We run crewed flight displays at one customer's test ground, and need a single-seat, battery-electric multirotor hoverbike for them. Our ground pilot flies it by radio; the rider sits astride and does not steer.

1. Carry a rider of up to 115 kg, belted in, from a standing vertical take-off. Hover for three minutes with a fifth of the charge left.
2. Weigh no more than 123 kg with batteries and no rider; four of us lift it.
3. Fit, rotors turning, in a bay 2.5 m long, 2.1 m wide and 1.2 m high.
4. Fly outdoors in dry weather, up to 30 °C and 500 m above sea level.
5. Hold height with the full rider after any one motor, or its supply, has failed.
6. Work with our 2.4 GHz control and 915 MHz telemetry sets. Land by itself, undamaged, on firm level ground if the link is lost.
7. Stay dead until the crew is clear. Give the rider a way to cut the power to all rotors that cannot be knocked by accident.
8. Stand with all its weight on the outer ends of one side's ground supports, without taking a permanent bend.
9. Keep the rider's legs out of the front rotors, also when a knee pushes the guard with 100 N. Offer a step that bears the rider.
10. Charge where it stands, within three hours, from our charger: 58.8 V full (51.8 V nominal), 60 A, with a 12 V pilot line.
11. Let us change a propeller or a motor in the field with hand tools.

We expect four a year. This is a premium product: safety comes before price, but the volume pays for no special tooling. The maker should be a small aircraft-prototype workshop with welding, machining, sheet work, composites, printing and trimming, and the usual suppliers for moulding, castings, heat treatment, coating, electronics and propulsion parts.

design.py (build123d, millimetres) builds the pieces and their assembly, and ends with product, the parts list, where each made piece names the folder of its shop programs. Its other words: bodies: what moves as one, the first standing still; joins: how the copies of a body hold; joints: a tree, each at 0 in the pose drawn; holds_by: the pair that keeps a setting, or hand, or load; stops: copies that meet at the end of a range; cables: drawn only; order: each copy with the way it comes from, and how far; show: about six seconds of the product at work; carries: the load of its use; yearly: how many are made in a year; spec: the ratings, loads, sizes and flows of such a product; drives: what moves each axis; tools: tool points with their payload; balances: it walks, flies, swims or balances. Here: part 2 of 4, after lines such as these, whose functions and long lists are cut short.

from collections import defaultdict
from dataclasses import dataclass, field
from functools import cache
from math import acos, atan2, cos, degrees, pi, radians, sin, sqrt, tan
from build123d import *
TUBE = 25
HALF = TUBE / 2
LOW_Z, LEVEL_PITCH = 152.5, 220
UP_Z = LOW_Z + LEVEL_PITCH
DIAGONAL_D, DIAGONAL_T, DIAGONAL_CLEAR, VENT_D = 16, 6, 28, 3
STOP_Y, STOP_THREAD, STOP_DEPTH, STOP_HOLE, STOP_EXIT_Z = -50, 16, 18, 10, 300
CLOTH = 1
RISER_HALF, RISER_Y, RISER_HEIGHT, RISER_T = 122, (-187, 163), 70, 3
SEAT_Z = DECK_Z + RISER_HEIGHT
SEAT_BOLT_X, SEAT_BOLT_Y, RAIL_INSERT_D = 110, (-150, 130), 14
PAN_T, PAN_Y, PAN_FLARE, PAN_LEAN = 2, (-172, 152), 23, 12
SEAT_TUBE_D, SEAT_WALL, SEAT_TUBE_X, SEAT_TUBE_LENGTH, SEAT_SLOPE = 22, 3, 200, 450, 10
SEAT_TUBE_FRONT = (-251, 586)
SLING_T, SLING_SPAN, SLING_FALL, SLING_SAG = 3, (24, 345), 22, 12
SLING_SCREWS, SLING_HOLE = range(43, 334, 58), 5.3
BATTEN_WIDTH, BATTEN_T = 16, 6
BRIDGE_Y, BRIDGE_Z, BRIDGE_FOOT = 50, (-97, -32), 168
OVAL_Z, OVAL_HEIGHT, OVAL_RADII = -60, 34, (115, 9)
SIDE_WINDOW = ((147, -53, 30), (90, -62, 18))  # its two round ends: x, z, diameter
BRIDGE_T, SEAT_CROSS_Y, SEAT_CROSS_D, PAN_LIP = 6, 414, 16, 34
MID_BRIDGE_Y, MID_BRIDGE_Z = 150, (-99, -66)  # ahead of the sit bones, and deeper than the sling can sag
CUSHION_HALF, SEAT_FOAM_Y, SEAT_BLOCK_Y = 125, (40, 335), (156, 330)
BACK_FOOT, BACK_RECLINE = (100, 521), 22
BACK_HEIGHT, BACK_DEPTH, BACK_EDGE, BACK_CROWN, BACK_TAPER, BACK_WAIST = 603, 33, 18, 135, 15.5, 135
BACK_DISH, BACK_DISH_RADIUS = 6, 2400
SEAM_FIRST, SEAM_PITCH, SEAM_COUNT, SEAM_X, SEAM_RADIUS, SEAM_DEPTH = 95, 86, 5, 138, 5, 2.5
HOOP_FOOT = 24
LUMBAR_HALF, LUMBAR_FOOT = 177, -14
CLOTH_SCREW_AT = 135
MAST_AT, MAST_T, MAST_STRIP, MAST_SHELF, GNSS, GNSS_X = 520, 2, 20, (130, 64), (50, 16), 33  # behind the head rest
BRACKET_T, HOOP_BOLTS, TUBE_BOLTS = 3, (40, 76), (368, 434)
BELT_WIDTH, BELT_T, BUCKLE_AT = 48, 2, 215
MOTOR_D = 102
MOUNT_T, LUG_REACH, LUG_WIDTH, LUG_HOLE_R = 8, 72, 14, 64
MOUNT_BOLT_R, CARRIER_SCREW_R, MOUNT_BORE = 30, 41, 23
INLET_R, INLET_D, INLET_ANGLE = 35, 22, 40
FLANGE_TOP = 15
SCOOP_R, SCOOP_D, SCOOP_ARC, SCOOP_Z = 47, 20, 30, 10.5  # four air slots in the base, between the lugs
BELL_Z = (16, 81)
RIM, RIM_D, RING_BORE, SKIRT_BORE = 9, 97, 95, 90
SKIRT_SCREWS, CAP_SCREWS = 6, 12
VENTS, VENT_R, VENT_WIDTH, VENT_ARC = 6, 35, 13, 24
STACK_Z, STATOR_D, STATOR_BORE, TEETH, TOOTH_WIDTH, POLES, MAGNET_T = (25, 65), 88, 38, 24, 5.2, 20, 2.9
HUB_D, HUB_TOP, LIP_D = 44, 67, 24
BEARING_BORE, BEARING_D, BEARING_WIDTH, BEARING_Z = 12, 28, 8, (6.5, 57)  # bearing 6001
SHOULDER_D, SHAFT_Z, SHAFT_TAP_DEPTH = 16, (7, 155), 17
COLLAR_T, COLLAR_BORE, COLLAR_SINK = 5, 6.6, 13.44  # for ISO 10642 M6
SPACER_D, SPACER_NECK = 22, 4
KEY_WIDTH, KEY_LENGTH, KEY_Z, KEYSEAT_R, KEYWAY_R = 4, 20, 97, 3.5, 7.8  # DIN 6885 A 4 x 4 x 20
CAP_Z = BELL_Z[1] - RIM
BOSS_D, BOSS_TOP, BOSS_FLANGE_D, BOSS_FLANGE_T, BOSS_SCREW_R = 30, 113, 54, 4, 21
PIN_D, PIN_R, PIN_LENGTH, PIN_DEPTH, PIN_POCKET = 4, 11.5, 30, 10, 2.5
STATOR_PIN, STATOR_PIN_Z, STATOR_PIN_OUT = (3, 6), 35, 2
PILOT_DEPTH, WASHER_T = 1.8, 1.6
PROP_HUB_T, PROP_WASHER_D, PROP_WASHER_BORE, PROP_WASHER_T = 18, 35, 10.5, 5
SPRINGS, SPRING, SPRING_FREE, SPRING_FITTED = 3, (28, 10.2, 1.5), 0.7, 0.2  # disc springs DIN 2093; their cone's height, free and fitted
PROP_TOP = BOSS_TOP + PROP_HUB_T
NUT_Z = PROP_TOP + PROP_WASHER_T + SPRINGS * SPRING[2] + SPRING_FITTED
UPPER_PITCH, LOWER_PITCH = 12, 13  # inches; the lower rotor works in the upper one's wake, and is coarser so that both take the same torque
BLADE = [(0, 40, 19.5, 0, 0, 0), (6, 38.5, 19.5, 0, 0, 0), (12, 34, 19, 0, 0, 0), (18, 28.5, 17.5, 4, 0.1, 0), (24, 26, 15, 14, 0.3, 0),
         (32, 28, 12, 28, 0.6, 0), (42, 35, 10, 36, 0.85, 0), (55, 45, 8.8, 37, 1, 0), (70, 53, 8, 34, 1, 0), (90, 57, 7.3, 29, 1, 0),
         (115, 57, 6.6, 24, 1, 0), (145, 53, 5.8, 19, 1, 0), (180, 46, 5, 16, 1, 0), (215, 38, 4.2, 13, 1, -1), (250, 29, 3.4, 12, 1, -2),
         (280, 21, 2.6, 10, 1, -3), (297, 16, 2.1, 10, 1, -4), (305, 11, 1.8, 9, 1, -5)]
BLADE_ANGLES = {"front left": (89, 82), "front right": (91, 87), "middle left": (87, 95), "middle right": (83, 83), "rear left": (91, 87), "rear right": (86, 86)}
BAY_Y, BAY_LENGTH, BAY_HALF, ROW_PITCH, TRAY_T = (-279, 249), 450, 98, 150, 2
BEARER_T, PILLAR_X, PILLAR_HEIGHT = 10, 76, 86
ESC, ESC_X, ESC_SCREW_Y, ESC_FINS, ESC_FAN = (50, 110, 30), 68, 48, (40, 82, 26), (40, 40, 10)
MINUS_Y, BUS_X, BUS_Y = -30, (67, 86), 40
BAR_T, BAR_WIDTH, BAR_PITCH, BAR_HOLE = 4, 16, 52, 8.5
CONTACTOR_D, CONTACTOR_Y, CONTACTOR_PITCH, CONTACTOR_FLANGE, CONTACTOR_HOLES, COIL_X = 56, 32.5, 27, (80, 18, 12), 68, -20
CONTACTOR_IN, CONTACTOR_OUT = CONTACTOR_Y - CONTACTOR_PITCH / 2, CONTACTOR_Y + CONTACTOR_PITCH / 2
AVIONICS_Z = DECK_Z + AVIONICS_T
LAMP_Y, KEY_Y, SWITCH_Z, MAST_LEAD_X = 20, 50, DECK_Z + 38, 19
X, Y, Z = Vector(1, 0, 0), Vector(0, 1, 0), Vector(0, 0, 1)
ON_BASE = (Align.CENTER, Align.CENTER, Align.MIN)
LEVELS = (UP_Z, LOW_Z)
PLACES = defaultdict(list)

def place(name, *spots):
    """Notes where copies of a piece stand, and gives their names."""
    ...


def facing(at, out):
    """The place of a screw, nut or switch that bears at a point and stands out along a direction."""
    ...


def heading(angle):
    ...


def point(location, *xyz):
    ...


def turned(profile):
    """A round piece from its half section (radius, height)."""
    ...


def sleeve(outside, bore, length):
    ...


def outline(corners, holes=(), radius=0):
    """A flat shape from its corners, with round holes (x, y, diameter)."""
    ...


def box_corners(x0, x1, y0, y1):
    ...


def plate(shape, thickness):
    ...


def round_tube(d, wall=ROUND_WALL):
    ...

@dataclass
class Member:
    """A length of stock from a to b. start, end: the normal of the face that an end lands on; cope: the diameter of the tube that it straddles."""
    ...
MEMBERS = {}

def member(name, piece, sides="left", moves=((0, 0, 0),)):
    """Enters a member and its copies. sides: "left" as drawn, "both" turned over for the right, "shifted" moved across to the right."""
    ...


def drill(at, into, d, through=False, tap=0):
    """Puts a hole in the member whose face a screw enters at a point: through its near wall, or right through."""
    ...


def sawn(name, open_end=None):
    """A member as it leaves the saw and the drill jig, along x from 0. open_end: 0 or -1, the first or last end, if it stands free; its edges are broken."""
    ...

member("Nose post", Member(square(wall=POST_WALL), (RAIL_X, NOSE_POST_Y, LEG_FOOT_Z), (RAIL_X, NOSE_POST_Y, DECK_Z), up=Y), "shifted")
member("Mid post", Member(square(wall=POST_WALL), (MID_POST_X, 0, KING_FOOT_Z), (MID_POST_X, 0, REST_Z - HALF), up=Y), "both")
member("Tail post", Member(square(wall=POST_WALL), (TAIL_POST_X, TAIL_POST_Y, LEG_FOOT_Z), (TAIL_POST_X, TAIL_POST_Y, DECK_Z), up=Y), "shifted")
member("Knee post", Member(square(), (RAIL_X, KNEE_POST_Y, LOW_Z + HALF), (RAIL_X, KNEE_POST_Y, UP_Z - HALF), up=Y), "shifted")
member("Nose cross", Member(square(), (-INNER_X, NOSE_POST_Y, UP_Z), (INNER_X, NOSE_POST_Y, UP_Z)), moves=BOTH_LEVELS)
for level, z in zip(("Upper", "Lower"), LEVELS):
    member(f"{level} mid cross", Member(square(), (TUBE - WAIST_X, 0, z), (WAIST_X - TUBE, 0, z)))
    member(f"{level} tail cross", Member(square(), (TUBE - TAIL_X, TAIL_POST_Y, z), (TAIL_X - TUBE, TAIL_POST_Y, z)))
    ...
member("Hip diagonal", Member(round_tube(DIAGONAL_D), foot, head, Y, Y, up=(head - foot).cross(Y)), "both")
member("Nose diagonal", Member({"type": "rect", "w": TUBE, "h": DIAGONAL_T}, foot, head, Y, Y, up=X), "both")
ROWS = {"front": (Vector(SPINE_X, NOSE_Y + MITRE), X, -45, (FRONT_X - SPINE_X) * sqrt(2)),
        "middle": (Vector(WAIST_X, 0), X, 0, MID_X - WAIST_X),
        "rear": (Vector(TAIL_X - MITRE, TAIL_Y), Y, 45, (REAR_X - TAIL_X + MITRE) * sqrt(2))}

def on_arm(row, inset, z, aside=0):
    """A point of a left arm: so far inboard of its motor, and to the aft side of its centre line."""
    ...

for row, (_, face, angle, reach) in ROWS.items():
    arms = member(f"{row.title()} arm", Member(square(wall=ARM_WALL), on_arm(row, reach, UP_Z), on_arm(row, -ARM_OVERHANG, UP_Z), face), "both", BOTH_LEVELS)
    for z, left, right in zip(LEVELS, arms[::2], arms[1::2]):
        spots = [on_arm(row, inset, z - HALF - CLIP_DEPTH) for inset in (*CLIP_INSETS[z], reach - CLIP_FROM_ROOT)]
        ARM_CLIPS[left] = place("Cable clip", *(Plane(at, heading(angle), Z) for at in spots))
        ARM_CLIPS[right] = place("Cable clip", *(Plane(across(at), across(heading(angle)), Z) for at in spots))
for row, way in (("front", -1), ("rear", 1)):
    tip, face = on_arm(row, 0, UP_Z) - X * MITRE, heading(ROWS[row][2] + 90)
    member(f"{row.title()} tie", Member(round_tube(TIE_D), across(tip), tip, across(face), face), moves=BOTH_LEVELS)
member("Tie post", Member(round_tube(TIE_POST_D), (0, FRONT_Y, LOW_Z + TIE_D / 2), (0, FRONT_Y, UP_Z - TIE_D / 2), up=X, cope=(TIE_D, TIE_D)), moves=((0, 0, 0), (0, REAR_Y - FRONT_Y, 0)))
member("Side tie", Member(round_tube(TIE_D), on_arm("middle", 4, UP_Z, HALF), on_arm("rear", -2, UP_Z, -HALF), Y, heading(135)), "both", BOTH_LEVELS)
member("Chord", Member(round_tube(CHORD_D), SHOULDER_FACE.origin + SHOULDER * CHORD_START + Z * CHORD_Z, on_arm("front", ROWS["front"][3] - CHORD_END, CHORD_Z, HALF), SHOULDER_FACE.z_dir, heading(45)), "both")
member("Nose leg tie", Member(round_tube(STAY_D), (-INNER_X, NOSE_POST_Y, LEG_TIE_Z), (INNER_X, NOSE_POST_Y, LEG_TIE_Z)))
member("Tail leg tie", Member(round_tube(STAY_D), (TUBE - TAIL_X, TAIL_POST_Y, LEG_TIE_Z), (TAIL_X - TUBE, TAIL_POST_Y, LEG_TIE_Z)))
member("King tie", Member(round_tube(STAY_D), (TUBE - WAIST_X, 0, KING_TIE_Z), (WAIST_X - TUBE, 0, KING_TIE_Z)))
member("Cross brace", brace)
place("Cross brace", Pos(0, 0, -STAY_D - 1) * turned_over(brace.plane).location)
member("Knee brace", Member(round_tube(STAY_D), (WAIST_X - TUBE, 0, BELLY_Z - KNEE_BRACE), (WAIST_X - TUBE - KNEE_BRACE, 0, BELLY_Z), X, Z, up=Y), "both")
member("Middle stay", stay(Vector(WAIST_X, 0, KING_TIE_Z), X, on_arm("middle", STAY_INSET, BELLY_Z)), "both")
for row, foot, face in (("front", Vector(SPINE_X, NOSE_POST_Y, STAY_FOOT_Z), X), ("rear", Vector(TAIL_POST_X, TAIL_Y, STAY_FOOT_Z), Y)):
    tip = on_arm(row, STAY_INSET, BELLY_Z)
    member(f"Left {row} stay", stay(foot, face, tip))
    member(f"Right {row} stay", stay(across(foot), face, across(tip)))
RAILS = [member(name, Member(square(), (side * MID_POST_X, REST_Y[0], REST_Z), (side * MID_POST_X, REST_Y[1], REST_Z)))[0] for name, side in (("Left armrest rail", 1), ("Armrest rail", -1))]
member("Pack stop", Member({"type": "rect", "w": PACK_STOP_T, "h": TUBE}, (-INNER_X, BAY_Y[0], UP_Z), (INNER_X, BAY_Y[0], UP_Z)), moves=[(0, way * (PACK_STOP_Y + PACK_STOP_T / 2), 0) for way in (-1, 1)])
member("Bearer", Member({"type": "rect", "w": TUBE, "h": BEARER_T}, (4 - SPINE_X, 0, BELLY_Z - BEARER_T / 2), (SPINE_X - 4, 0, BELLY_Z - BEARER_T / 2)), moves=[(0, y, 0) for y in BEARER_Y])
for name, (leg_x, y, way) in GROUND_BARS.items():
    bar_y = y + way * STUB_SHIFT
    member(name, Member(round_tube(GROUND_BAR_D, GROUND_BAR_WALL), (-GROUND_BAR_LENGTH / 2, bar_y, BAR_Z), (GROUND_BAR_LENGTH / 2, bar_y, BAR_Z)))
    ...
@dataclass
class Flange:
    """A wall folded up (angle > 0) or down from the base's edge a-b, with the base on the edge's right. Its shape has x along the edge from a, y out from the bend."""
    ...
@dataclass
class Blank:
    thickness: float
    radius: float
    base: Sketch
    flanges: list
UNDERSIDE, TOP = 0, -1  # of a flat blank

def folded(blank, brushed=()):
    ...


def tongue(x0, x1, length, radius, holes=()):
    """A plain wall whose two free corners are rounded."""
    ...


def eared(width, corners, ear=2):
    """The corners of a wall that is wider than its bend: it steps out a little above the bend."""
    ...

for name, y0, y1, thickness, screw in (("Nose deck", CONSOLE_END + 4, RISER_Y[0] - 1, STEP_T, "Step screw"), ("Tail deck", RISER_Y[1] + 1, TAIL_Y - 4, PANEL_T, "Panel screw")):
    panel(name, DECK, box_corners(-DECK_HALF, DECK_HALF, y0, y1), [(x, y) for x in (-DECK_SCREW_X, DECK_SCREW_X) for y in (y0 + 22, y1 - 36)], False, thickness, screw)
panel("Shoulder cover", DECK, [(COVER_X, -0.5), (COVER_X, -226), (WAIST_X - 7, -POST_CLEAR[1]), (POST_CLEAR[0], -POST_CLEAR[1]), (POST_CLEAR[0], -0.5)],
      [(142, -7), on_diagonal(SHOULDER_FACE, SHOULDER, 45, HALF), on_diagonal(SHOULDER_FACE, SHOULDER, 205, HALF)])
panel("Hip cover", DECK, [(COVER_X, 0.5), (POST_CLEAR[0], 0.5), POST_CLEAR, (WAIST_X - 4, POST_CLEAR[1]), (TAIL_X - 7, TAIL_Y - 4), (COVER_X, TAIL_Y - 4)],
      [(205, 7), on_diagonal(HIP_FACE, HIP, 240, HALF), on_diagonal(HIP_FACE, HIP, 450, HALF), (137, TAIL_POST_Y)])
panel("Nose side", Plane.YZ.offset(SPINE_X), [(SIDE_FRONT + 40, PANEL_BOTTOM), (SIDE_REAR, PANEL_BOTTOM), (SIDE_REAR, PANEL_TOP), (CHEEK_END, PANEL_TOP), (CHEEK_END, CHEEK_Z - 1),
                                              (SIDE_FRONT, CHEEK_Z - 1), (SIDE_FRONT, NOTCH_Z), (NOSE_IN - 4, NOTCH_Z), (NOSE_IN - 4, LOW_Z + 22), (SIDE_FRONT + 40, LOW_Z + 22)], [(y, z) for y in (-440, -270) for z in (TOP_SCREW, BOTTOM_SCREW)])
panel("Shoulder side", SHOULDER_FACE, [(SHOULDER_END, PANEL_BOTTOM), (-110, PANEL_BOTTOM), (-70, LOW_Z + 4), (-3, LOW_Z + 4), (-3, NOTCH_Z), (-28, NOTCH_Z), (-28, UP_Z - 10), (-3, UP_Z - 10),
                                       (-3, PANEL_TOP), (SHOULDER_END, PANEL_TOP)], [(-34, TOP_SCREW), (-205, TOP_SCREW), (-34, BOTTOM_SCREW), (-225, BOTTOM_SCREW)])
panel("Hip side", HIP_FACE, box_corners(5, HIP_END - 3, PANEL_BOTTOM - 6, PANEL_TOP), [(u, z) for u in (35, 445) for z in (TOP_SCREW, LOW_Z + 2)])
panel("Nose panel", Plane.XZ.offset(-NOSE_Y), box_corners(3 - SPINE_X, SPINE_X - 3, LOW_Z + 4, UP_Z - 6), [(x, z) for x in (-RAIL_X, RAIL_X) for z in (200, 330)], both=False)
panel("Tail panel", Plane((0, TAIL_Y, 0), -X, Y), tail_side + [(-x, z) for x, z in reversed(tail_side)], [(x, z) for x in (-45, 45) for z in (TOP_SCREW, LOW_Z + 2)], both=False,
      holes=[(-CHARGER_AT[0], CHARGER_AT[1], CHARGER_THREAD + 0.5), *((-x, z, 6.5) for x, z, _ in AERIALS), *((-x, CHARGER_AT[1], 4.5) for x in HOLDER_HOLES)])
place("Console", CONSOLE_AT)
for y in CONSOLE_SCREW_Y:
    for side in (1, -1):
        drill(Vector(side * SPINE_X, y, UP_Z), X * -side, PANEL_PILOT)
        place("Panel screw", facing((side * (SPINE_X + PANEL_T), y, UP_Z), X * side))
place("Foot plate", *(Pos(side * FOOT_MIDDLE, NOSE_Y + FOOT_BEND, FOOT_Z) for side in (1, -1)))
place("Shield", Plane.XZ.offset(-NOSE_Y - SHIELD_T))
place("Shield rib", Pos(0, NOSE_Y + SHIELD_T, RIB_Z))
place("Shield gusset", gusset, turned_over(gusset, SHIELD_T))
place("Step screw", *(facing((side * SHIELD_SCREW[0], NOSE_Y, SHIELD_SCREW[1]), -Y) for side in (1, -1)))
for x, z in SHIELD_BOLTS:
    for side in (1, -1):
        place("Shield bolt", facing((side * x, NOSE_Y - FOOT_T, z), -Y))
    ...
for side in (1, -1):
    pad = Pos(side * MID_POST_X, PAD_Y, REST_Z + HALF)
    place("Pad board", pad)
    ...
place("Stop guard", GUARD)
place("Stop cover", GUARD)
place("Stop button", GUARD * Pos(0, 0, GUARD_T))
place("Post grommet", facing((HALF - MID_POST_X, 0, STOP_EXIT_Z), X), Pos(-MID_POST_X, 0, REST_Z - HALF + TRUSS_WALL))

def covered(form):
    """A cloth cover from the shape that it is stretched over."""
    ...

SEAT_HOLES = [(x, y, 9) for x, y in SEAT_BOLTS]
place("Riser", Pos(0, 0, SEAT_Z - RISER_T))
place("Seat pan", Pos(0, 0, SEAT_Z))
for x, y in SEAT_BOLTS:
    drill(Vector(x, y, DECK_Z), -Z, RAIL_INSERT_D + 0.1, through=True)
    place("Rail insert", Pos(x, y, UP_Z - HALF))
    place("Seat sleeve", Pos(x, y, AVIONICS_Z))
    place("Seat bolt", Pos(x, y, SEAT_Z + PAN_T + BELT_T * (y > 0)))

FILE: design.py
def riser_blank():
    """A box under the seat, open below, which houses the avionics."""
    bend = 2 * RISER_T
    x, y0, y1, drop = RISER_HALF - bend, RISER_Y[0] + bend, RISER_Y[1] - bend, RISER_HEIGHT - bend
    flanges = [Flange((x, y1 - 1), (x, y0 + 1), -90), Flange((-x, y0 + 1), (-x, y1 - 1), -90), Flange((x - 1, y0), (1 - x, y0), -90), Flange((1 - x, y1), (x - 1, y1), -90)]
    switches = [(y - y0 - 1, SEAT_Z - bend - SWITCH_Z, d) for y, d in ((LAMP_Y, 12.3), (KEY_Y, 19.5))]
    mast_leads = [(MAST_LEAD_X + x - 1, SEAT_Z - bend - SWITCH_Z, STOP_HOLE)]
    for flange, ear, holes in zip(flanges, (3.5, 3.5, 7, 7), ([], switches, [], mast_leads)):
        w = flange.width()
        flange.shape = outline(eared(w, [(w + ear, 2), (w + ear, drop), (-ear, drop), (-ear, 2)]), holes)
    return Blank(RISER_T, RISER_T, outline(box_corners(-x, x, y0, y1), SEAT_HOLES), flanges)


def make_riser():
    return folded(riser_blank(), brushed=(TOP,))  # its outside


def make_rail_insert():
    return sleeve(RAIL_INSERT_D, 8, TUBE)  # M8


def make_seat_sleeve():
    return sleeve(12, 9, SEAT_Z - RISER_T - AVIONICS_Z)


SEAT = Pos(0, *SEAT_TUBE_FRONT) * Rot(-SEAT_SLOPE, 0, 0)  # y runs aft along the side tubes' axes
BACK = Pos(0, *BACK_FOOT) * Rot(90 - BACK_RECLINE, 0, 0) * Pos(0, 0, -BACK_DEPTH)  # y runs up the back, z = 0 is its rear face
SEAT_R = HOOP_Z = SEAT_TUBE_D / 2
member("Seat tube", Member(round_tube(SEAT_TUBE_D, SEAT_WALL), point(SEAT, SEAT_TUBE_X, 0, 0), point(SEAT, SEAT_TUBE_X, SEAT_TUBE_LENGTH, 0)), "both")
# The sling pulls the side tubes inward; a bridge in front, one in the middle and a cross tube behind hold them apart
member("Seat cross", Member(round_tube(SEAT_CROSS_D), *(point(SEAT, side * (SEAT_TUBE_X - SEAT_R), SEAT_CROSS_Y, 0) for side in (-1, 1)), up=point(SEAT, *Y) - SEAT.position, cope=(SEAT_TUBE_D, SEAT_TUBE_D)))
place("Seat bridge", SEAT * Plane.XZ.offset(-BRIDGE_Y).location)
place("Middle bridge", SEAT * Plane.XZ.offset(-MID_BRIDGE_Y).location)
HEM_X = SEAT_TUBE_X + SEAT_R + SLING_T
for side in (1, -1):
    place("Sling batten", SEAT * Plane.YZ.offset(side * (HEM_X + BATTEN_T / 2) - BATTEN_T / 2).location)
    place("Tube plug", *(facing(point(SEAT, side * SEAT_TUBE_X, y, 0), point(SEAT, 0, way, 0) - SEAT.position) for y, way in ((0, -1), (SEAT_TUBE_LENGTH, 1))))
    for y in SLING_SCREWS:
        drill(point(SEAT, side * (SEAT_TUBE_X + SEAT_R), y, 0), X * -side, 3.8)
        place("Sling screw", facing(point(SEAT, side * (HEM_X + BATTEN_T + SLING_T), y, 0), X * side))
    for y in TUBE_BOLTS:
        drill(point(SEAT, side * (SEAT_TUBE_X + SEAT_R), y, 0), X * -side, 6.6, through=True)
BRACKET_BOLTS = [point(SEAT, 0, y, 0) for y in TUBE_BOLTS] + [point(BACK, 0, u, HOOP_Z) for u in HOOP_BOLTS]
for side in (1, -1):
    place("Back bracket", Plane.YZ.offset(side * (SEAT_TUBE_X + SEAT_R + BRACKET_T / 2) - BRACKET_T / 2))
    place("Bracket bolt", *(facing(p + X * side * (SEAT_TUBE_X + SEAT_R + BRACKET_T), X * side) for p in BRACKET_BOLTS))
    place("Bracket nut", *(facing(p + X * side * (SEAT_TUBE_X - SEAT_R), X * -side) for p in BRACKET_BOLTS))


def make_seat_tube():
    return sawn("Seat tube")


def make_seat_cross():
    return sawn("Seat cross")


def bridge(left):
    """A plate's outline across the seat from its left corners, notched for the side tubes."""
    return outline(left + [(-u, v) for u, v in reversed(left)], [(side * SEAT_TUBE_X, 0, SEAT_TUBE_D) for side in (1, -1)])


def tapered_slot(*ends):
    """A window between two round ends (x, y, diameter) of different sizes."""
    (a, big), (b, small) = ((Vector(x, y), d / 2) for x, y, d in ends)
    along, spread = degrees(atan2((b - a).Y, (b - a).X)), degrees(acos((big - small) / (b - a).length))
    left, right = heading(along + spread), heading(along - spread)
    with BuildSketch() as slot:
        with BuildLine():
            ThreePointArc(a + left * big, a - heading(along) * big, a + right * big)
            Line(a + right * big, b + right * small)
            ThreePointArc(b + right * small, b + heading(along) * small, b + left * small)
            Line(b + left * small, a + left * big)
        make_face()
    return slot.sketch


def make_seat_bridge():
    """The seat's front wall, with its lightening holes."""
    (low, high), x = BRIDGE_Z, SEAT_TUBE_X
    with BuildSketch() as oval:
        for way, mode in ((1, Mode.ADD), (-1, Mode.INTERSECT)):
            with Locations((0, OVAL_Z + way * (OVAL_RADII[0] - OVAL_HEIGHT / 2))):
                Circle(OVAL_RADII[0], mode=mode)
        fillet(oval.vertices(), OVAL_RADII[1])
    with BuildPart() as wall:
        with BuildSketch():
            add(bridge([(x - 70, high), (x - SEAT_R - 3, 0), (x + 2, 0), (x + 2, -SEAT_R - 3), (BRIDGE_FOOT, low)]))
            add(oval.sketch, mode=Mode.SUBTRACT)
            for side in (1, -1):
                add(tapered_slot(*((side * u, v, d) for u, v, d in SIDE_WINDOW)), mode=Mode.SUBTRACT)
        extrude(amount=BRIDGE_T, dir=Z)
    return wall.part


def make_middle_bridge():  # its ends lie on the pan's flared walls
    (low, high), slope = MID_BRIDGE_Z, tan(radians(PAN_FLARE)) / cos(radians(SEAT_SLOPE))
    wall = SEAT_TUBE_X - PAN_T / 2 * sqrt(1 + slope ** 2)
    return plate(bridge([(SEAT_TUBE_X - 80, high), (SEAT_TUBE_X - SEAT_R - 3, 0), (wall, 0), (wall + low * slope, low)]), BRIDGE_T)


def make_sling_batten():
    """Lies in the fold of the sling's hem, and takes its pull along the whole edge."""
    with BuildPart() as batten:
        with BuildSketch():
            with Locations((sum(SLING_SPAN) / 2, 0)):
                SlotOverall(SLING_SPAN[1] - SLING_SPAN[0] - 4, BATTEN_WIDTH)
            with Locations(*((y, 0) for y in SLING_SCREWS)):
                Circle(SLING_HOLE / 2, mode=Mode.SUBTRACT)
        extrude(amount=BATTEN_T)
    return batten.part


PLUG_R = SEAT_R - SEAT_WALL - 0.15  # room for the glue
PLUG = [(PLUG_R - 1, -12), (PLUG_R, -11), (PLUG_R, 0), (SEAT_R, 0), (SEAT_R, 5), (SEAT_R - 2, 7)]


def make_tube_plug():
    return turned([(0, PLUG[0][1]), *PLUG, (0, PLUG[-1][1])])


def make_back_bracket():
    corners = [point(SEAT, 0, TUBE_BOLTS[0] - 14, -12), point(SEAT, 0, TUBE_BOLTS[1] + 22, -12), point(SEAT, 0, TUBE_BOLTS[1] + 16, 8), point(BACK, 0, HOOP_BOLTS[1] + 13, HOOP_Z - 10),
               point(BACK, 0, HOOP_BOLTS[1] + 13, HOOP_Z + 13), point(SEAT, 0, TUBE_BOLTS[0] - 14, 10)]
    return plate(outline([(p.Y, p.Z) for p in corners], [(p.Y, p.Z, 6.6) for p in BRACKET_BOLTS], 6), BRACKET_T)


def seat_pan_blank():
    """A tub with flared walls and lightening holes; the side tubes are welded along its side walls, and the front bridge to their ends."""
    t, r, base = PAN_T, 2 * PAN_T, Pos(0, 0, SEAT_Z)

    def half_width(y, z):
        """Where the side wall's middle lies; its plane holds the side tube's axis."""
        return SEAT_TUBE_X - (SEAT_TUBE_FRONT[1] - (y - SEAT_TUBE_FRONT[0]) * tan(radians(SEAT_SLOPE)) - z) * tan(radians(PAN_FLARE))

    skew = atan2(half_width(1, 0) - half_width(0, 0), 1)
    fold = 90 - degrees(atan2(tan(radians(PAN_FLARE)) * cos(skew), 1))
    front, rear = (half_width(y, SEAT_Z + t / 2) - (r + t / 2) * tan(radians(fold / 2)) / cos(skew) for y in PAN_Y)
    y0, y1 = PAN_Y
    flanges = []
    for side in (1, -1):
        wall = Flange(*[(side * rear, y1), (side * front, y0)][::side], fold)
        into = (base * wall.folded(t, r)).inverse()
        axis = [point(into, *point(SEAT, side * SEAT_TUBE_X, y, 0)) for y in (BRIDGE_Y, 408)]
        down = (axis[1] - axis[0]).normalized().cross(Z) * -side
        top = [tuple(p + down * drop)[:2] for p, drop in ((axis[0], -BRIDGE_Z[0]), (axis[0], SEAT_R), (axis[1], SEAT_R))[::side]]
        with BuildSketch() as shape:
            add(outline([(0, 0), (wall.width(), 0), *top]))
            for along, length, width, height in ((0.27, 100, 40, 46), (0.7, 110, 24, 27)):
                with Locations((wall.width() * (0.5 + side * (0.5 - along)), height)):
                    SlotOverall(length, width, rotation=side * 5, mode=Mode.SUBTRACT)
        wall.shape = shape.sketch
        flanges.append(wall)
    for way, y, half in ((-1, y0, front - 3), (1, y1, rear - 3)):
        lip = Flange((-way * half, y), (way * half, y), 90 - PAN_LEAN)
        low, high = (half_width(p.Y, p.Z) - 2 for p in (point(base * lip.folded(t, r), 0, v, t) for v in (2, PAN_LIP)))
        lip.shape = outline(eared(2 * half, [(half + low, 2), (half + high, PAN_LIP), (half + high - 45, PAN_LIP - 14), (half - high + 45, PAN_LIP - 14), (half - high, PAN_LIP), (half - low, 2)]))
        flanges.append(lip)
    return Blank(t, r, outline([(-front, y0), (front, y0), (rear, y1), (-rear, y1)], SEAT_HOLES), flanges)


def make_seat_pan():
    return folded(seat_pan_blank(), brushed=(UNDERSIDE, TOP))


SLING_RADIUS = 60
SLING_SLANT = (SEAT_R * cos(radians(SLING_FALL)) + SLING_SAG - (SLING_RADIUS + SLING_T) * (1 - cos(radians(SLING_FALL)))) / sin(radians(SLING_FALL))
SLING_FLAT = SEAT_TUBE_X - SEAT_R * sin(radians(SLING_FALL)) - SLING_SLANT * cos(radians(SLING_FALL)) - (SLING_RADIUS + SLING_T) * sin(radians(SLING_FALL))
SLING_HEM, SLING_RETURN = BATTEN_WIDTH / 2, BATTEN_WIDTH + 2  # the seam that shuts the hem into a pocket is left out
place("Seat sling", SEAT)
# Under the sling, foam fills the pan: a soft slab, which also pads the front wall's edge, on a firm block, which takes the sit bones and a hard landing
SEAT_FOAM_T = -SLING_SAG - BRIDGE_Z[1]
place("Seat foam", SEAT * Pos(0, 0, BRIDGE_Z[1]))
place("Seat block", SEAT * Pos(0, sum(SEAT_BLOCK_Y) / 2, BRIDGE_Z[1]))
BLOCK_LENGTH, BLOCK_DEPTH = SEAT_BLOCK_Y[1] - SEAT_BLOCK_Y[0], (PLACES["Seat block"][0].position.Z - SEAT_Z - PAN_T) / cos(radians(SEAT_SLOPE))


def make_seat_foam():
    return plate(outline(box_corners(-CUSHION_HALF, CUSHION_HALF, *SEAT_FOAM_Y), radius=10), SEAT_FOAM_T)

def make_seat_block():
    """A wedge of 80 kg/m3 impact foam that stands on the pan's floor."""
    y, rise = BLOCK_LENGTH / 2, BLOCK_LENGTH / 2 * tan(radians(SEAT_SLOPE))
    with BuildPart() as block:
        with BuildSketch(Plane.YZ):
            Polygon((-y, -BLOCK_DEPTH - rise), (y, rise - BLOCK_DEPTH), (y, 0), (-y, 0), align=None)
        extrude(amount=CUSHION_HALF, both=True)
    return block.part


def make_seat_sling():
    """Padded cloth that hangs between the side tubes, wraps round their outsides, and is folded back round the battens."""
    with BuildPart() as sling:
        with BuildSketch(Plane.XZ.offset(-SLING_SPAN[0])):
            with BuildLine():
                ends = []
                for lift in (0, SLING_T):
                    flat = Line((0, lift - SLING_SAG), (SLING_FLAT, lift - SLING_SAG))
                    hollow = JernArc(flat @ 1, flat % 1, SLING_RADIUS + SLING_T - lift, SLING_FALL)
                    slant = Line(hollow @ 1, hollow @ 1 + hollow % 1 * SLING_SLANT)
                    wrap = JernArc(slant @ 1, slant % 1, SEAT_R + lift, -SLING_FALL - 90)
                    hem = Line(wrap @ 1, wrap @ 1 + wrap % 1 * SLING_HEM)
                    fold = JernArc(hem @ 1, hem % 1, BATTEN_T / 2 + SLING_T - lift, 180)
                    back = Line(fold @ 1, fold @ 1 + fold % 1 * SLING_RETURN)
                    ends.append((flat @ 0, back @ 1))
                for pair in zip(*ends):
                    Line(*pair)
            make_face()
            mirror(about=Plane.YZ)
        extrude(amount=SLING_SPAN[1] - SLING_SPAN[0], dir=Y)
        with Locations(*(facing((side * (SEAT_TUBE_X + SEAT_R - 1), y, 0), X * side) for y in SLING_SCREWS for side in (1, -1))):
            Cylinder(SLING_HOLE / 2, 2 * SLING_T + BATTEN_T + 2, align=ON_BASE, mode=Mode.SUBTRACT)
    return sling.part


BACK_HALF = SEAT_TUBE_X + SEAT_R + CLOTH
for name in ("Back hoop", "Back cover", "Back cloth", "Lumbar cover"):
    place(name, BACK * Pos(0, 0, -CLOTH * (name == "Back cloth")))
MAST_SCREW_X = sqrt((BACK_CROWN - BACK_HALF + SEAT_TUBE_X) ** 2 - (MAST_AT - BACK_HEIGHT + BACK_CROWN) ** 2)
BACK_SCREWS = [(side * x, u, under) for x, u, under in ((SEAT_TUBE_X, CLOTH_SCREW_AT, CLOTH), (MAST_SCREW_X, MAST_AT, CLOTH + MAST_T)) for side in (1, -1)]
place("Back screw", *(BACK * facing((x, u, -under), -Z) for x, u, under in BACK_SCREWS))
place("Back foam", BACK)
place("Lumbar foam", BACK)


TAPER = radians(BACK_TAPER)
BACK_SLANT = (BACK_HALF - BACK_WAIST * (1 - cos(TAPER)) - BACK_CROWN * cos(TAPER)) / sin(TAPER)
WAIST_AT = BACK_HEIGHT - BACK_CROWN + (BACK_CROWN - BACK_WAIST) * sin(TAPER) - BACK_SLANT * cos(TAPER)


def back_edge(inset, foot):
    """The back's outline, so far inside its edge: up the left side, over the crown and down the right."""
    with BuildLine() as edge:
        line = Line((BACK_HALF - inset, foot), (BACK_HALF - inset, WAIST_AT))
        for radius, angle, run in ((BACK_WAIST, BACK_TAPER, BACK_SLANT), (BACK_CROWN, 180 - 2 * BACK_TAPER, BACK_SLANT), (BACK_WAIST, BACK_TAPER, WAIST_AT - foot)):
            arc = JernArc(line @ 1, line % 1, radius - inset, angle)
            line = Line(arc @ 1, arc @ 1 + arc % 1 * run)
    return Wire(edge.edges())


def back_shape(inset, foot):
    edge = back_edge(inset, foot)
    return Face(Wire([*edge.edges(), Edge.make_line(edge @ 1, edge @ 0)]))


def make_back_hoop():
    path = Pos(0, 0, HOOP_Z) * back_edge(BACK_HALF - SEAT_TUBE_X, HOOP_FOOT)
    with BuildPart() as hoop:
        with BuildSketch(Plane(path @ 0, z_dir=path % 0)):
            Circle(SEAT_R)
            Circle(SEAT_R - SEAT_WALL, mode=Mode.SUBTRACT)
        sweep(path=path)
        with Locations(*(facing((0, u, HOOP_Z), X) for u in HOOP_BOLTS)):
            Cylinder(3.3, 2 * BACK_HALF, mode=Mode.SUBTRACT)
        with Locations(*((x, u) for x, u, _ in BACK_SCREWS)):
            Cylinder(1.65, 8, mode=Mode.SUBTRACT)
    return hoop.part


def seam(inset, *corners):
    """A stitched line, sunk into the cloth between points on its face."""
    a, b = (Vector(c) + Z * (SEAM_RADIUS - SEAM_DEPTH) for c in corners)
    return Solid.make_cylinder(SEAM_RADIUS + inset, (b - a).length, Plane(a, z_dir=b - a))


def back_form(inset, below=0):
    """The quilted back, so far under the cloth's face: dished across, with its seams sunk in. It is open at its foot."""
    foot, axis = SEAM_FIRST - 4 * below, BACK_DEPTH - BACK_DISH + BACK_DISH_RADIUS
    last = SEAM_FIRST + (SEAM_COUNT - 1) * SEAM_PITCH
    with BuildPart() as form:
        extrude(Pos(0, 0, -below) * back_shape(inset, foot), BACK_DEPTH - inset + below, dir=Z)
        fillet([e for e in form.edges().group_by(Axis.Z)[-1] if e.center().Y > foot + 1], BACK_EDGE - inset)
        with Locations(facing((0, 0, axis), Y)):
            Cylinder(BACK_DISH_RADIUS + inset, BACK_HEIGHT + 1, align=ON_BASE, mode=Mode.SUBTRACT)
        reach = BACK_DISH_RADIUS - SEAM_RADIUS + SEAM_DEPTH
        for k in range(1, SEAM_COUNT):
            half = SEAM_X if k < SEAM_COUNT - 1 else SEAM_X - 8 + inset
            start = Plane((-half, SEAM_FIRST + k * SEAM_PITCH, axis - sqrt(reach ** 2 - half ** 2)), Y, (sqrt(reach ** 2 - half ** 2), 0, -half))
            revolve(Face(Wire.make_circle(SEAM_RADIUS + inset, start)), Axis((0, 0, axis), -Y), 2 * degrees(atan2(half, sqrt(reach ** 2 - half ** 2))), mode=Mode.SUBTRACT)
        for x, top in ((-SEAM_X, last - 24), (0, last), (SEAM_X, last - 24)):
            z = axis - sqrt(BACK_DISH_RADIUS ** 2 - x ** 2) - 0.4
            add(seam(inset, (x, foot - 1, z), (x, top + inset, z)), mode=Mode.SUBTRACT)
    return form.part


def make_back_cover():
    return covered(back_form)


def lumbar_form(inset, below=0):
    """The pad at the back's foot, between the hoop's legs."""
    length = SEAM_FIRST - LUMBAR_FOOT
    with BuildPart() as form:
        with BuildSketch(Plane.XY.offset(-below)):
            with Locations((0, LUMBAR_FOOT + length / 2)):
                RectangleRounded(2 * (LUMBAR_HALF - inset), length - 2 * inset, 12 - inset)
        extrude(amount=BACK_DEPTH - BACK_DISH / 2 - inset + below)
        fillet(form.edges().group_by(Axis.Z)[-1], 8 - inset)
        add(seam(inset, (0, LUMBAR_FOOT - 5, BACK_DEPTH - BACK_DISH / 2), (0, SEAM_FIRST + 5, BACK_DEPTH - BACK_DISH / 2)), mode=Mode.SUBTRACT)
    return form.part


def make_lumbar_cover():
    return covered(lumbar_form)


def make_back_cloth():
    with BuildPart() as cloth:
        extrude(back_shape(0, SEAM_FIRST), CLOTH, dir=Z)
        extrude(outline(box_corners(-LUMBAR_HALF, LUMBAR_HALF, LUMBAR_FOOT, SEAM_FIRST)), CLOTH, dir=Z)
        with Locations(*((x, u) for x, u, _ in BACK_SCREWS)):
            Hole(2.25)
    return cloth.part


def make_back_foam():
    return plate(back_shape(SEAT_TUBE_D + CLOTH + 1, SEAM_FIRST + 1), 25)


def make_lumbar_foam():
    return plate(outline(box_corners(3 - LUMBAR_HALF, LUMBAR_HALF - 3, LUMBAR_FOOT + 3, SEAM_FIRST - 3), radius=9), 25)


# Satellite receivers and compasses stand on a shelf behind the head rest, 800 mm above the power bays
MAST = BACK * Pos(0, MAST_AT, -CLOTH - MAST_T)
MAST_FOLD = Flange((-MAST_SHELF[0] / 2, MAST_STRIP / 2), (MAST_SHELF[0] / 2, MAST_STRIP / 2), BACK_RECLINE - 90)
place("Sensor shelf", MAST)
place("Position sensor", *(MAST * MAST_FOLD.folded(MAST_T, MAST_T) * Pos(MAST_SHELF[0] / 2 + side * GNSS_X, MAST_SHELF[1] - GNSS[0] / 2 - 2, MAST_T) for side in (1, -1)))


def sensor_shelf_blank():
    with BuildSketch() as strip:
        SlotCenterToCenter(2 * MAST_SCREW_X, MAST_STRIP)
        with GridLocations(2 * MAST_SCREW_X, 0, 2, 1):
            Circle(2.25, mode=Mode.SUBTRACT)
    return Blank(MAST_T, MAST_T, strip.sketch, [Flange(MAST_FOLD.a, MAST_FOLD.b, MAST_FOLD.angle, tongue(0, *MAST_SHELF, 20))])


def make_sensor_shelf():
    return folded(sensor_shelf_blank())


def make_position_sensor():
    with BuildPart() as puck:
        Cylinder(GNSS[0] / 2, GNSS[1], align=ON_BASE)
        fillet(puck.edges().sort_by(Axis.Z)[-1], 5)
    return puck.part


BELT_Z, BUCKLE = SLING_T - SLING_SAG, (64, 56, 12)
place("Left belt", Pos(0, 0, 0))
place("Right belt", Pos(0, 0, 0))
place("Buckle", SEAT * Pos(0, BUCKLE_AT, BELT_Z))


def belt_half(side):
    """Webbing from a rear seat bolt, up behind the sling and over it to the buckle."""
    turn, x = 55, SEAT_BOLT_X - 8
    lie, edge = (point(SEAT, 0, y, BELT_Z + BELT_T / 2) for y in (BUCKLE_AT + turn, SLING_SPAN[1] + 8))
    with BuildPart() as belt:
        with BuildSketch(Plane.YZ.offset(side * x - BELT_WIDTH / 2)):
            with BuildLine():
                floor = SEAT_Z + PAN_T + BELT_T / 2
                FilletPolyline((lie.Y, lie.Z), (edge.Y, edge.Z), (edge.Y, floor), (SEAT_BOLT_Y[1] + 16, floor), radius=5)
            trace(line_width=BELT_T)
        extrude(amount=BELT_WIDTH)
        with BuildSketch(Plane(SEAT * Pos(0, BUCKLE_AT, BELT_Z))):
            with BuildLine():
                FilletPolyline((side * BUCKLE[0] / 2, 0), (side * x, 0), (side * x, turn + 1), radius=turn - 5)
            trace(line_width=BELT_WIDTH)
        extrude(amount=BELT_T)
        with Locations((side * SEAT_BOLT_X, SEAT_BOLT_Y[1], SEAT_Z)):
            Cylinder(4.5, 20, mode=Mode.SUBTRACT)
    return belt.part


def make_left_belt():
    return belt_half(1)


def make_right_belt():
    return belt_half(-1)


def make_buckle():
    with BuildPart() as buckle:
        Box(*BUCKLE, align=ON_BASE)
        fillet(buckle.edges().filter_by(Axis.Z), 3)
        with Locations((4, 0, BUCKLE[2])):
            Box(48, 44, 3, align=ON_BASE)
        chamfer(buckle.edges().group_by(Axis.Z)[-1], 2)
    return buckle.part


# ---------------------------------------------------------------- motors and propellers

@dataclass
class Rotor:
    name: str
    row: str
    side: int
    z: float
    base: Location
    fixed: dict
    turning: dict


def lead_side(row):
    """The side of a left arm, aft or forward, on which no tie is in the motor lead's way."""
    return 1 if row == "front" else -1


BELL_SCREW_Z = (BELL_Z[0] + RIM / 2, BELL_Z[1] - RIM / 2)
INLETS = [(i * INLET_R * cos(radians(INLET_ANGLE)), j * INLET_R * sin(radians(INLET_ANGLE))) for i, j in ((1, 1), (-1, 1), (-1, -1), (1, -1))]
SPACER_Z, SPACER_LENGTH = BEARING_Z[0] + BEARING_WIDTH, BEARING_Z[1] - BEARING_Z[0] - BEARING_WIDTH


def radial(z, count):
    """The bell screws' places at one height, each with z pointing outward."""
    return [Rot(0, 0, 360 * k / count) * facing((MOTOR_D / 2, 0, z), X) for k in range(count)]


SKIRT_SPOTS, CAP_SPOTS = radial(BELL_SCREW_Z[0], SKIRT_SCREWS), radial(BELL_SCREW_Z[1], CAP_SCREWS)
ROTORS = []
for row in ROWS:
    for side, hand in ((1, "left"), (-1, "right")):
        for level, z, blade in zip(("upper", "lower"), LEVELS, BLADE_ANGLES[f"{row} {hand}"]):
            at = on_arm(row, 0, z + HALF)
            base = Pos(side * at.X, at.Y, at.Z) * Rot(0, 0, 90 - side * (90 - ROWS[row][2]))
            bell = Pos(base.position) * Rot(0, 0, blade)
            keyed = bell * Rot(0, 0, 90)  # the key lies square to the blades and their drive pins
            stator = base * Rot(0, 0, 180 - INLET_ANGLE * side * lead_side(row))
            bolts = [base * Pos(way * MOUNT_BOLT_R, 0, 0) for way in (-1, 1)]
            for bolt in bolts:
                drill(bolt.position, -Z, 12.1, through=True)
            fixed = {"Motor mount": [base], "Carrier": [base], "Stator core": [stator], "Winding": [stator], "Bearing spacer": [base * Pos(0, 0, SPACER_Z)],
                     "Bearing outer": [base * Pos(0, 0, h) for h in BEARING_Z],
                     "Carrier screw": [base * Rot(0, 0, 90 * k) * facing((CARRIER_SCREW_R, 0, 0), -Z) for k in range(4)],
                     "Stator pin": [base * facing((-STATOR_BORE / 2 - STATOR_PIN_OUT, 0, STATOR_PIN_Z), X)], "Crush sleeve": [b * Pos(0, 0, -TUBE) for b in bolts],
                     "Mount washer": [b * facing((0, 0, -TUBE), -Z) for b in bolts], "Mount bolt": [b * facing((0, 0, -TUBE - WASHER_T), -Z) for b in bolts]}
            turning = {**{name: [bell] for name in ("Bell cap", "Rotor ring", "Magnet set", "Skirt")}, **{name: [keyed] for name in ("Shaft", "Shaft key", "Boss")},
                       "Bearing inner": [bell * Pos(0, 0, h) for h in BEARING_Z], "Inner spacer": [bell * Pos(0, 0, SPACER_Z)],
                       "Collar": [bell * Pos(0, 0, BEARING_Z[0] - COLLAR_T)], "Collar screw": [bell * facing((0, 0, BEARING_Z[0] - COLLAR_T), -Z)],
                       "Bell screw": [bell * spot for spot in SKIRT_SPOTS + CAP_SPOTS],
                       "Boss screw": [bell * Rot(0, 0, 45 + 90 * k) * Pos(BOSS_SCREW_R, 0, BELL_Z[1] + BOSS_FLANGE_T) for k in range(4)],
                       "Drive pin": [bell * Pos(x, 0, BOSS_TOP - PIN_DEPTH) for x in (PIN_R, -PIN_R)], f"{level.title()} propeller": [bell * Pos(0, 0, BOSS_TOP + PROP_HUB_T / 2)],
                       "Prop washer": [bell * Pos(0, 0, PROP_TOP)], "Disc spring": [bell * Pos(0, 0, PROP_TOP + PROP_WASHER_T + k * SPRING[2]) for k in range(SPRINGS)],
                       "Prop nut": [bell * Pos(0, 0, NUT_Z)]}
            ROTORS.append(Rotor(f"{row} {hand} {level}", row, side, z, base, *({name: place(name, *spots) for name, spots in group.items()} for group in (fixed, turning))))


def mount_outline():
    with BuildSketch() as shape:
        Circle(MOTOR_D / 2)
        for angle in (45, 135):
            SlotOverall(2 * LUG_REACH, LUG_WIDTH, rotation=angle)
        fillet([v for v in shape.vertices() if abs(Vector(v).length - MOTOR_D / 2) < 0.01 and min(abs(v.X), abs(v.Y)) > 1], 6)
    return shape.sketch


def make_motor_mount():
    with BuildPart() as mount:
        extrude(mount_outline(), MOUNT_T)
        with Locations((0, 0, MOUNT_T)):
            CounterBoreHole(MOUNT_BORE / 2, BEARING_D / 2 + 0.05, PILOT_DEPTH)  # the lower bearing is the pilot, and stays clear of its floor
            with PolarLocations(LUG_HOLE_R, 4, 45):
                Hole(2.75)
            with Locations(*INLETS):
                Hole(INLET_D / 2)
            with PolarLocations(MOUNT_BOLT_R, 2):
                Hole(3)  # M6
        with Locations(Plane.XY.rotated((180, 0, 0))):
            with PolarLocations(CARRIER_SCREW_R, 4):
                CounterSinkHole(2.75, 5.6, counter_sink_angle=90)
    return mount.part


STATOR_SEAT = STATOR_BORE - 0.06  # room for retaining compound; a press would pinch the upper bearing
CARRIER_OUTSIDE = [(MOTOR_D / 2, MOUNT_T), (MOTOR_D / 2, FLANGE_TOP - 3), (MOTOR_D / 2 - 3, FLANGE_TOP), (HUB_D / 2, FLANGE_TOP), (HUB_D / 2, STACK_Z[0]), (STATOR_SEAT / 2, STACK_Z[0]),
                   (STATOR_SEAT / 2, HUB_TOP - 1), (STATOR_SEAT / 2 - 1, HUB_TOP)]
CARRIER_INSIDE = [(LIP_D / 2, HUB_TOP), (LIP_D / 2, BEARING_Z[1] + BEARING_WIDTH), (BEARING_D / 2, BEARING_Z[1] + BEARING_WIDTH), (BEARING_D / 2, MOUNT_T + 0.5), (BEARING_D / 2 + 0.5, MOUNT_T)]


def make_carrier():
    with BuildPart() as carrier:
        add(turned(CARRIER_OUTSIDE + CARRIER_INSIDE))
        with Locations(*INLETS):
            Hole(INLET_D / 2)
        with PolarLocations(CARRIER_SCREW_R, 4):
            Hole(2.5)  # M5
        with PolarLocations(MOUNT_BOLT_R, 2):
            Hole(3.5)  # room for the mount bolts' tips
        with BuildSketch(Plane.XY.offset(SCOOP_Z)):
            for k in range(4):
                SlotArc(Edge.make_circle(SCOOP_R + SCOOP_D / 2, start_angle=90 * k - SCOOP_ARC / 2, end_angle=90 * k + SCOOP_ARC / 2), SCOOP_D)
        extrude(amount=FLANGE_TOP - SCOOP_Z, dir=Z, mode=Mode.SUBTRACT)
        with Locations(facing((-STATOR_BORE / 2, 0, STATOR_PIN_Z), -X)):
            Hole(STATOR_PIN[0] / 2, depth=7)
    return carrier.part


def make_bearing_spacer():
    return sleeve(BEARING_D - 0.1, LIP_D, SPACER_LENGTH)


SPACER_BORE = BEARING_BORE + 0.1
SPACER_END = [(SHOULDER_D / 2, 0), (SHOULDER_D / 2, SPACER_NECK), (SPACER_D / 2, SPACER_NECK + (SPACER_D - SHOULDER_D) / 2)]


def make_inner_spacer():
    """Between the inner rings, faced as a pair with the outer spacer: it takes the press and the clamp past the balls. Its belly keeps it near the axis until the shaft is in."""
    return turned([(SPACER_BORE / 2, 0), *SPACER_END, *((r, SPACER_LENGTH - z) for r, z in SPACER_END[::-1]), (SPACER_BORE / 2, SPACER_LENGTH)])


# Bearing seats k5, relieved between; the cap's seat p6; the stem g6
JOURNAL_D, RELIEF_D, CAP_SEAT_D, STEM_D = BEARING_BORE + 0.006, BEARING_BORE - 0.2, BEARING_BORE + 0.025, BEARING_BORE - 0.015
THREAD_D, THREAD_Z, SHOULDER_Z = 10, BOSS_TOP + PROP_HUB_T - 4, BEARING_Z[1] + BEARING_WIDTH
SHAFT_FOOT = [(JOURNAL_D / 2 - 1.2, SHAFT_Z[0]), (JOURNAL_D / 2, SHAFT_Z[0] + 1.2)]
SHAFT_RELIEF = [(JOURNAL_D / 2, SPACER_Z + 1), (RELIEF_D / 2, SPACER_Z + 2), (RELIEF_D / 2, BEARING_Z[1] - 2), (JOURNAL_D / 2, BEARING_Z[1] - 1)]
SHAFT_SHOULDER = [(JOURNAL_D / 2, SHOULDER_Z), (SHOULDER_D / 2, SHOULDER_Z)]
SHAFT_HEAD = [(SHOULDER_D / 2, CAP_Z), (CAP_SEAT_D / 2, CAP_Z), (CAP_SEAT_D / 2, BELL_Z[1] - 1), (STEM_D / 2, BELL_Z[1]), (STEM_D / 2, THREAD_Z - 1), (THREAD_D / 2, THREAD_Z),
              (THREAD_D / 2, SHAFT_Z[1] - 1), (THREAD_D / 2 - 1, SHAFT_Z[1])]


def key_shape():
    """The parallel key's outline, on its keyseat's floor."""
    with BuildSketch(Plane((KEYSEAT_R, 0, KEY_Z), Z, X)) as shape:
        SlotOverall(KEY_LENGTH, KEY_WIDTH)
    return shape.sketch


def make_shaft_key():  # DIN 6885 A
    with BuildPart() as key:
        extrude(key_shape(), KEY_WIDTH, dir=X)
    return key.part


def make_shaft():
    """Pressed into the cap and keyed to the boss, so that holding the bell holds it against the propeller's nut."""
    with BuildPart() as shaft:
        add(turned([(0, SHAFT_Z[0]), *SHAFT_FOOT, *SHAFT_RELIEF, *SHAFT_SHOULDER, *SHAFT_HEAD, (0, SHAFT_Z[1])]))
        extrude(key_shape(), KEY_WIDTH, dir=X, mode=Mode.SUBTRACT)
        with Locations(facing((0, 0, SHAFT_Z[0]), -Z)):
            Hole(3, depth=SHAFT_TAP_DEPTH)  # M6
    return shaft.part


def make_collar():
    """Its screw clamps both inner rings and their spacer against the shaft's shoulder, and carries the lift."""
    with BuildPart() as collar:
        Cylinder(SHOULDER_D / 2, COLLAR_T, align=ON_BASE)
        with Locations(facing((0, 0, 0), -Z)):
            CounterSinkHole(COLLAR_BORE / 2, COLLAR_SINK / 2, counter_sink_angle=90)
    return collar.part


def make_disc_spring():  # DIN 2093, as fitted
    """Three nested ones clamp the hub with 7.8 kN (14 MPa), whatever its thickness. After 0.15 mm of creep and cold 5.7 kN are left, which drive 16 N m by friction."""
    outside, bore, t = SPRING
    return turned([(bore / 2, SPRING_FITTED), (outside / 2, 0), (outside / 2, t), (bore / 2, SPRING_FITTED + t)])


def make_crush_sleeve():
    return sleeve(12, 7, TUBE)


def make_rotor_ring():
    (z0, z1), outside, rim, bore = BELL_Z, MOTOR_D / 2, RIM_D / 2, RING_BORE / 2
    with BuildPart() as ring:
        add(turned([(rim, z0), (outside, z0), (outside, z1), (rim, z1), (rim, z1 - RIM), (bore, z1 - RIM), (bore, z0 + RIM), (rim, z0 + RIM)]))
        with Locations(*SKIRT_SPOTS, *CAP_SPOTS):
            CounterSinkHole(1.7, 3.36, depth=5, counter_sink_angle=90)
    return ring.part


SPIGOT_D, CAP_TAP_DEPTH = RIM_D - 0.08, 4.5


def make_skirt():
    with BuildPart() as skirt:
        add(turned([(SKIRT_BORE / 2, BELL_Z[0]), (SPIGOT_D / 2, BELL_Z[0]), (SPIGOT_D / 2, BELL_Z[0] + RIM - 0.3), (SPIGOT_D / 2 - 0.3, BELL_Z[0] + RIM), (SKIRT_BORE / 2, BELL_Z[0] + RIM)]))
        with Locations(*SKIRT_SPOTS):
            Hole(1.5, depth=8)  # M3
    return skirt.part


def vents():
    with BuildSketch() as windows:
        for k in range(VENTS):
            SlotArc(Edge.make_circle(VENT_R, start_angle=360 * (k + 0.5) / VENTS - VENT_ARC / 2, end_angle=360 * (k + 0.5) / VENTS + VENT_ARC / 2), VENT_WIDTH)
    return windows.sketch


def make_bell_cap():
    with BuildPart() as cap:
        add(turned([(BEARING_BORE / 2, CAP_Z), (SPIGOT_D / 2 - 0.3, CAP_Z), (SPIGOT_D / 2, CAP_Z + 0.3), (SPIGOT_D / 2, BELL_Z[1]), (BEARING_BORE / 2, BELL_Z[1])]))
        extrude(vents(), BELL_Z[1], dir=Z, mode=Mode.SUBTRACT)
        with PolarLocations(BOSS_SCREW_R, 4, 45):
            Hole(2)  # M4
        with Locations(*CAP_SPOTS):
            Hole(1.5, depth=(MOTOR_D - RIM_D) / 2 + CAP_TAP_DEPTH)  # M3
    return cap.part


BOSS_OUTSIDE = [(BOSS_FLANGE_D / 2, BELL_Z[1]), (BOSS_FLANGE_D / 2, BELL_Z[1] + BOSS_FLANGE_T), (BOSS_D / 2, BELL_Z[1] + BOSS_FLANGE_T), (BOSS_D / 2, BOSS_TOP - 0.5), (BOSS_D / 2 - 0.5, BOSS_TOP)]


def make_boss():
    with BuildPart() as boss:
        add(turned([(BEARING_BORE / 2, BELL_Z[1]), *BOSS_OUTSIDE, (BEARING_BORE / 2, BOSS_TOP)]))
        with Locations((0, 0, BELL_Z[1] + BOSS_FLANGE_T)):
            with PolarLocations(BOSS_SCREW_R, 4, 45):
                CounterSinkHole(2.25, 4.48, counter_sink_angle=90)
        with Locations((0, PIN_R, BOSS_TOP), (0, -PIN_R, BOSS_TOP)):
            Hole(PIN_D / 2, depth=PIN_DEPTH)
        Box(KEYWAY_R, KEY_WIDTH, BOSS_TOP, align=(Align.MIN, Align.CENTER, Align.MIN), mode=Mode.SUBTRACT)
    return boss.part


def make_prop_washer():
    with BuildPart() as washer:
        Cylinder(PROP_WASHER_D / 2, PROP_WASHER_T, align=ON_BASE)
        chamfer(washer.edges().sort_by(Axis.Z)[-1], 1)
        Hole(PROP_WASHER_BORE / 2)
        with Locations(*(facing((x, 0, 0), -Z) for x in (PIN_R, -PIN_R))):
            Hole(PIN_D / 2 + 0.1, depth=PIN_POCKET)  # the drive pins keep the washer from turning the nut, and the washer keeps them in
    return washer.part


def blade_section(way, radius, chord, thickness, twist, foil, sweep_back):
    """A section of the blade along +x (way 1) or -x, between the hub's rounded block and a cambered aerofoil. It turns anticlockwise from above."""
    skins = []
    for side in (1, -1):
        points = []
        for k in range(17):
            turn = pi * k / 16
            s, round_off = (1 - cos(turn)) / 2, sin(turn) * (k < 16)
            wing = 4.5 * thickness * (0.2969 * sqrt(s) - 0.126 * s - 0.3516 * s ** 2 + 0.2843 * s ** 3 - 0.1036 * s ** 4) + 0.5 * sqrt(round_off)
            up = side * (foil * wing + (1 - foil) * thickness / 2 * round_off ** 0.7) + foil * 0.12 * chord * s * (1 - s)
            p = Vector(radius, chord * (0.5 - s) + sweep_back, up).rotate(Axis.X, twist)
            points.append(Vector(way * p.X, way * p.Y, p.Z))
        skins.append(Edge.make_spline(points[::way * side], parameters=list(range(17))))
    return Wire(skins)


def right_hand_propeller(pitch):
    rows = [(radius, chord, thickness, degrees(atan2(pitch * tan(radians(twist)), UPPER_PITCH)), foil, sweep_back) for radius, chord, thickness, twist, foil, sweep_back in BLADE]
    with BuildPart() as propeller:
        add(Solid.make_loft([blade_section(-1, *row) for row in rows[:0:-1]] + [blade_section(1, *row) for row in rows]))
        with Locations(facing((0, 0, PROP_HUB_T / 2), Z), facing((0, 0, -PROP_HUB_T / 2), -Z)):
            Cylinder(26, 5, align=ON_BASE, mode=Mode.SUBTRACT)
        Cylinder(PROP_WASHER_D / 2, PROP_HUB_T)
        Hole(BEARING_BORE / 2, depth=PROP_HUB_T)
        with PolarLocations(PIN_R, 2):
            Hole(PIN_D / 2 + 0.05, depth=PROP_HUB_T)
    return propeller.part


def make_lower_propeller():
    return right_hand_propeller(LOWER_PITCH)


def make_upper_propeller():
    blades = right_hand_propeller(UPPER_PITCH)
    with BuildPart() as propeller:
        add(blades.mirror(Plane.XZ))
    return propeller.part


@cache
def make_stator_core():
    with BuildPart() as core:
        with BuildSketch(Plane.XY.offset(STACK_Z[0])):
            Circle(STATOR_D / 2)
            Circle(STATOR_D / 2 - 2, mode=Mode.SUBTRACT)
            with PolarLocations(STATOR_D / 2, TEETH, 180 / TEETH):
                Rectangle(6, 2.4, mode=Mode.SUBTRACT)
            with PolarLocations(33.5, TEETH):
                Rectangle(19, TOOTH_WIDTH)
            Circle(25)
            Circle(STATOR_BORE / 2, mode=Mode.SUBTRACT)
            with PolarLocations(STATOR_BORE / 2, 2, -INLET_ANGLE, 2 * INLET_ANGLE, endpoint=True):
                Rectangle(2 * STATOR_PIN_OUT + 0.4, STATOR_PIN[0] + 0.2, mode=Mode.SUBTRACT)  # keyways
        extrude(amount=STACK_Z[1] - STACK_Z[0])
    return core.part


def make_winding():
    height, middle = STACK_Z[1] - STACK_Z[0], sum(STACK_Z) / 2
    with BuildPart() as coil:
        for radius, width in ((26.5, 6.4), (41, 10)):
            with BuildSketch(Plane((radius, 0, middle), Z, X)):
                SlotOverall(height + 11, width)
        loft(ruled=True)
        with Locations((0, 0, middle)):
            Box(STATOR_D, TOOTH_WIDTH, height, mode=Mode.SUBTRACT)
    with BuildPart() as winding:
        with PolarLocations(0, TEETH):
            add(coil.part)
        add(turned([(30, STACK_Z[0] - 8), (38, STACK_Z[0] - 8), (38, STACK_Z[0] - 4), (30, STACK_Z[0] - 4)]))
        with Locations((INLET_R, 0, MOUNT_T)):
            Cylinder(INLET_D / 2 - 0.5, FLANGE_TOP - MOUNT_T - 1, align=ON_BASE)  # the leads' grommet
            Cylinder(INLET_D / 2 - 2.5, STACK_Z[0] - 7 - MOUNT_T, align=ON_BASE)
    return winding.part


def make_magnet_set():
    outside = RING_BORE / 2 - 0.05
    with BuildPart() as magnets:
        add(turned([(outside - MAGNET_T, STACK_Z[0]), (outside, STACK_Z[0]), (outside, STACK_Z[1]), (outside - MAGNET_T, STACK_Z[1])]))
        with Locations((0, 0, STACK_Z[0])):
            with PolarLocations(outside - MAGNET_T, POLES):
                Box(2 * MAGNET_T - 1, 2.4, STACK_Z[1] - STACK_Z[0], align=ON_BASE, mode=Mode.SUBTRACT)
    return magnets.part


# Tape is wound round the middle arms' leads where they leave the body
WRAP_D, WRAP_X, WRAP_Y = (20, 18.8), (228, 253), -23
place("Lead wrap", *(facing((side * WRAP_X[0], WRAP_Y, z - HALF - WRAP_D[0] / 2), X * side) for z in LEVELS for side in (1, -1)))

# A tube that welding would seal has a vent on its inner, aft or lower side
for m in MEMBERS.values():
    if "wall" in m.section and not m.holes:
        out = 1 if m.plane.y_dir.dot(Y - X - Z) > 0 else -1
        m.holes[round(m.length / 2), out * m.width / 2, 0] = (Y * -out, VENT_D, m.section["wall"] + 2, 0)


# ---------------------------------------------------------------- power bays

@dataclass
class Channel:
    """A fused pack, a contactor and a controller, which feed one motor and nothing else."""
    row: str
    z: float
    side: int
    at: Location
    copies: dict


BAYS = [Pos(0, BAY_Y[0], 0), Pos(0, BAY_Y[1], 0) * Rot(0, 0, 180)]
CHANNEL_SPOTS = [Pos(0, k * ROW_PITCH, 0) * Rot(0, 0, turn) for k in (-1, 0, 1) for turn in (0, 180)]
FEEDS = [[("front", UP_Z), ("front", LOW_Z), ("middle", LOW_Z)], [("rear", LOW_Z), ("rear", UP_Z), ("middle", UP_Z)]]
PILLARS = [(x, y) for x in (-PILLAR_X, PILLAR_X) for y in (-ROW_PITCH / 2, ROW_PITCH / 2)]
# Each unit's middle, its M4 fixing holes and its M8 terminals
UNIT_AT = {"Controller": (ESC_X, 0), "Contactor": (0, CONTACTOR_Y)}
UNIT_HOLES = {"Controller": ([(0, -ESC_SCREW_Y), (0, ESC_SCREW_Y)], [(BAR_PITCH - ESC_X, CONTACTOR_OUT), (BAR_PITCH - ESC_X, MINUS_Y)]),
              "Contactor": ([(-CONTACTOR_HOLES / 2, 0), (CONTACTOR_HOLES / 2, 0)], [(0, -CONTACTOR_PITCH / 2), (0, CONTACTOR_PITCH / 2)])}
FLOOR_SCREWS = [(x + u, y + v) for name, (x, y) in UNIT_AT.items() for u, v in UNIT_HOLES[name][0]]
